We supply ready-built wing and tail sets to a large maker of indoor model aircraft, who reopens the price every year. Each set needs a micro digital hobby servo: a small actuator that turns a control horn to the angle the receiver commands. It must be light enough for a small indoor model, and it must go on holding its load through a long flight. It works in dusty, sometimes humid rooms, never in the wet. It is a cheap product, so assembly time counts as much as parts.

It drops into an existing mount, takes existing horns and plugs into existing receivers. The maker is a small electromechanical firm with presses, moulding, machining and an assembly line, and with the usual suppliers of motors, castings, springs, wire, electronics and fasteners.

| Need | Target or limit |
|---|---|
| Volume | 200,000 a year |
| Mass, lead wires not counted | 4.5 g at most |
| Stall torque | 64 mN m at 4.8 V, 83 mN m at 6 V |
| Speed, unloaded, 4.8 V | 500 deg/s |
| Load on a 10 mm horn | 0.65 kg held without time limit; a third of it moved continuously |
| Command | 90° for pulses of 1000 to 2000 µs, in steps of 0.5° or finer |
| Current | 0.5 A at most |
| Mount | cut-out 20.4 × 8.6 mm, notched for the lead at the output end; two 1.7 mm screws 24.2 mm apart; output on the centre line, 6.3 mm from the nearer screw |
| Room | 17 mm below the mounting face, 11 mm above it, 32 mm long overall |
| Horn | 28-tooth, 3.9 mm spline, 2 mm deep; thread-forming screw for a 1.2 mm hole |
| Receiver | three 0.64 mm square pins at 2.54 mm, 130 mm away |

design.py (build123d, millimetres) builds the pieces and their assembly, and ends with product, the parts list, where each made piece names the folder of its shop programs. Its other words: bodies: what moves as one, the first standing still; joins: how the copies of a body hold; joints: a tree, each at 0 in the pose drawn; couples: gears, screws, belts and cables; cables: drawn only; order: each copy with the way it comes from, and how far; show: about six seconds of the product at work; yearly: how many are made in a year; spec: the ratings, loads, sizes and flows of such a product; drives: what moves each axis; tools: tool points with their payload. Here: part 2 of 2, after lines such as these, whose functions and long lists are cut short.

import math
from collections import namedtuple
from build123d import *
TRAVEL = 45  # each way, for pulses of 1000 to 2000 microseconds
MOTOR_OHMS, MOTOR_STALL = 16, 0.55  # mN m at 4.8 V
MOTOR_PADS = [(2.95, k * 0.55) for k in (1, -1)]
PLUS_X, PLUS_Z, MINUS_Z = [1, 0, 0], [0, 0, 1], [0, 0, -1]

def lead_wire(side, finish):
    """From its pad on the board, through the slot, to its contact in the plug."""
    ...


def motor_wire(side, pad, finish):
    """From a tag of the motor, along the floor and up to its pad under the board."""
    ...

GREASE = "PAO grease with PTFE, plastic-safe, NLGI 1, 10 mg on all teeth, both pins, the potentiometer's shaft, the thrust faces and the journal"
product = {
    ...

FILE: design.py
    # Supply: 4.8 to 6 V from the receiver, 0.36 A at most, by the red and brown wires to J1. It feeds the bridge U3 (4 A peak) and the regulator U1.
    # Logic rail: 3.3 V, 5 mA, from U1 to the controller U2, the bridge's logic and the potentiometer.
    # Motor: driven by U3 through the two wires at J2; U2 reads its current across the shunt R3.
    # Potentiometer: its three pins are soldered in J3. U2 reads it with 10 bits: 0.21 degrees or 2.4 microseconds of pulse a count.
    # Command: pulses by the orange wire, through a divider to U2. There is no brake or stop button.
    # U2 takes its program through TP1 to TP3; that program, which also limits the current and stops the bridge when the pulses fail, is left out
    "cables": [
        lead_wire(-1, "#5a3632 plastic"),
        lead_wire(0, "#d0202c plastic"),
        lead_wire(1, "#eb962c plastic"),
        motor_wire(1, MOTOR_PADS[0], "red plastic"),
        motor_wire(-1, MOTOR_PADS[1], "blue plastic"),
    ],
    "order": [
        {"put": ["Middle case-1"]},
        {"group": "motor", "steps": [{"put": ["Motor can-1", "Motor shaft-1"]}, {"put": ["Motor pinion-1"], "from": PLUS_Z, "travel": 5}]},
        {"put": ["@motor"], "from": MINUS_Z, "travel": 14},
        {"put": ["Potentiometer body-1", "Potentiometer shaft-1"], "from": MINUS_Z, "travel": 18},
        {"put": ["Pin A-1", "Pin B-1"], "from": PLUS_Z, "travel": 14},
        {"put": ["Second gear-1"], "from": PLUS_Z, "travel": 12},  # each gear goes on greased
        {"put": ["First gear-1"], "from": PLUS_Z, "travel": 12},
        {"put": ["Third gear-1"], "from": PLUS_Z, "travel": 12},
        {"put": ["Fourth gear-1"], "from": PLUS_Z, "travel": 12},
        {"put": ["Thrust washer-1"], "from": PLUS_Z, "travel": 12},
        {"put": ["Output gear-1"], "from": PLUS_Z, "travel": 12},  # an anvil under the shaft's rivet sets it to neutral and takes the press
        {"put": ["Top cover-1"], "from": PLUS_Z, "travel": 14},
        {"put": ["Insulating tape-1"], "from": MINUS_Z, "travel": 14},
        {"put": ["Control board-1"], "from": MINUS_Z, "travel": 10},  # then the three pins, the motor's wires and the lead are soldered, all on its open underside
        {"put": ["Plug housing-1", "Plug contact-1", "Plug contact-2", "Plug contact-3"], "from": PLUS_Z, "travel": 10},
        {"put": ["Bottom cover-1"], "from": MINUS_Z, "travel": 10},
        {"put": ["Front screw-1", "Rear screw-1"], "from": MINUS_Z, "travel": 20},
        {"put": ["Label-1"], "from": [0, -1, 0], "travel": 8},
    ],
    "show": [
        {"move": {"output": TRAVEL}, "seconds": 1},
        {"move": {"output": -TRAVEL}, "seconds": 1.5},
        {"move": {"output": TRAVEL}, "seconds": 1.5},
        {"move": {"output": -TRAVEL / 2}, "seconds": 1},
        {"move": {"output": 0}, "seconds": 1},
    ],
    "spec": {"grams": 4.0, "volts": 6, "watts": 2.2, "grease": GREASE, "loads": [{"joint": "output", "newton_metres": 0.083}],
             "work": [{"drive": "rotor", "by": "motor", "out": "output", "travel": 2 * TRAVEL, "newtons": 64, "rated": MOTOR_STALL}]},
}
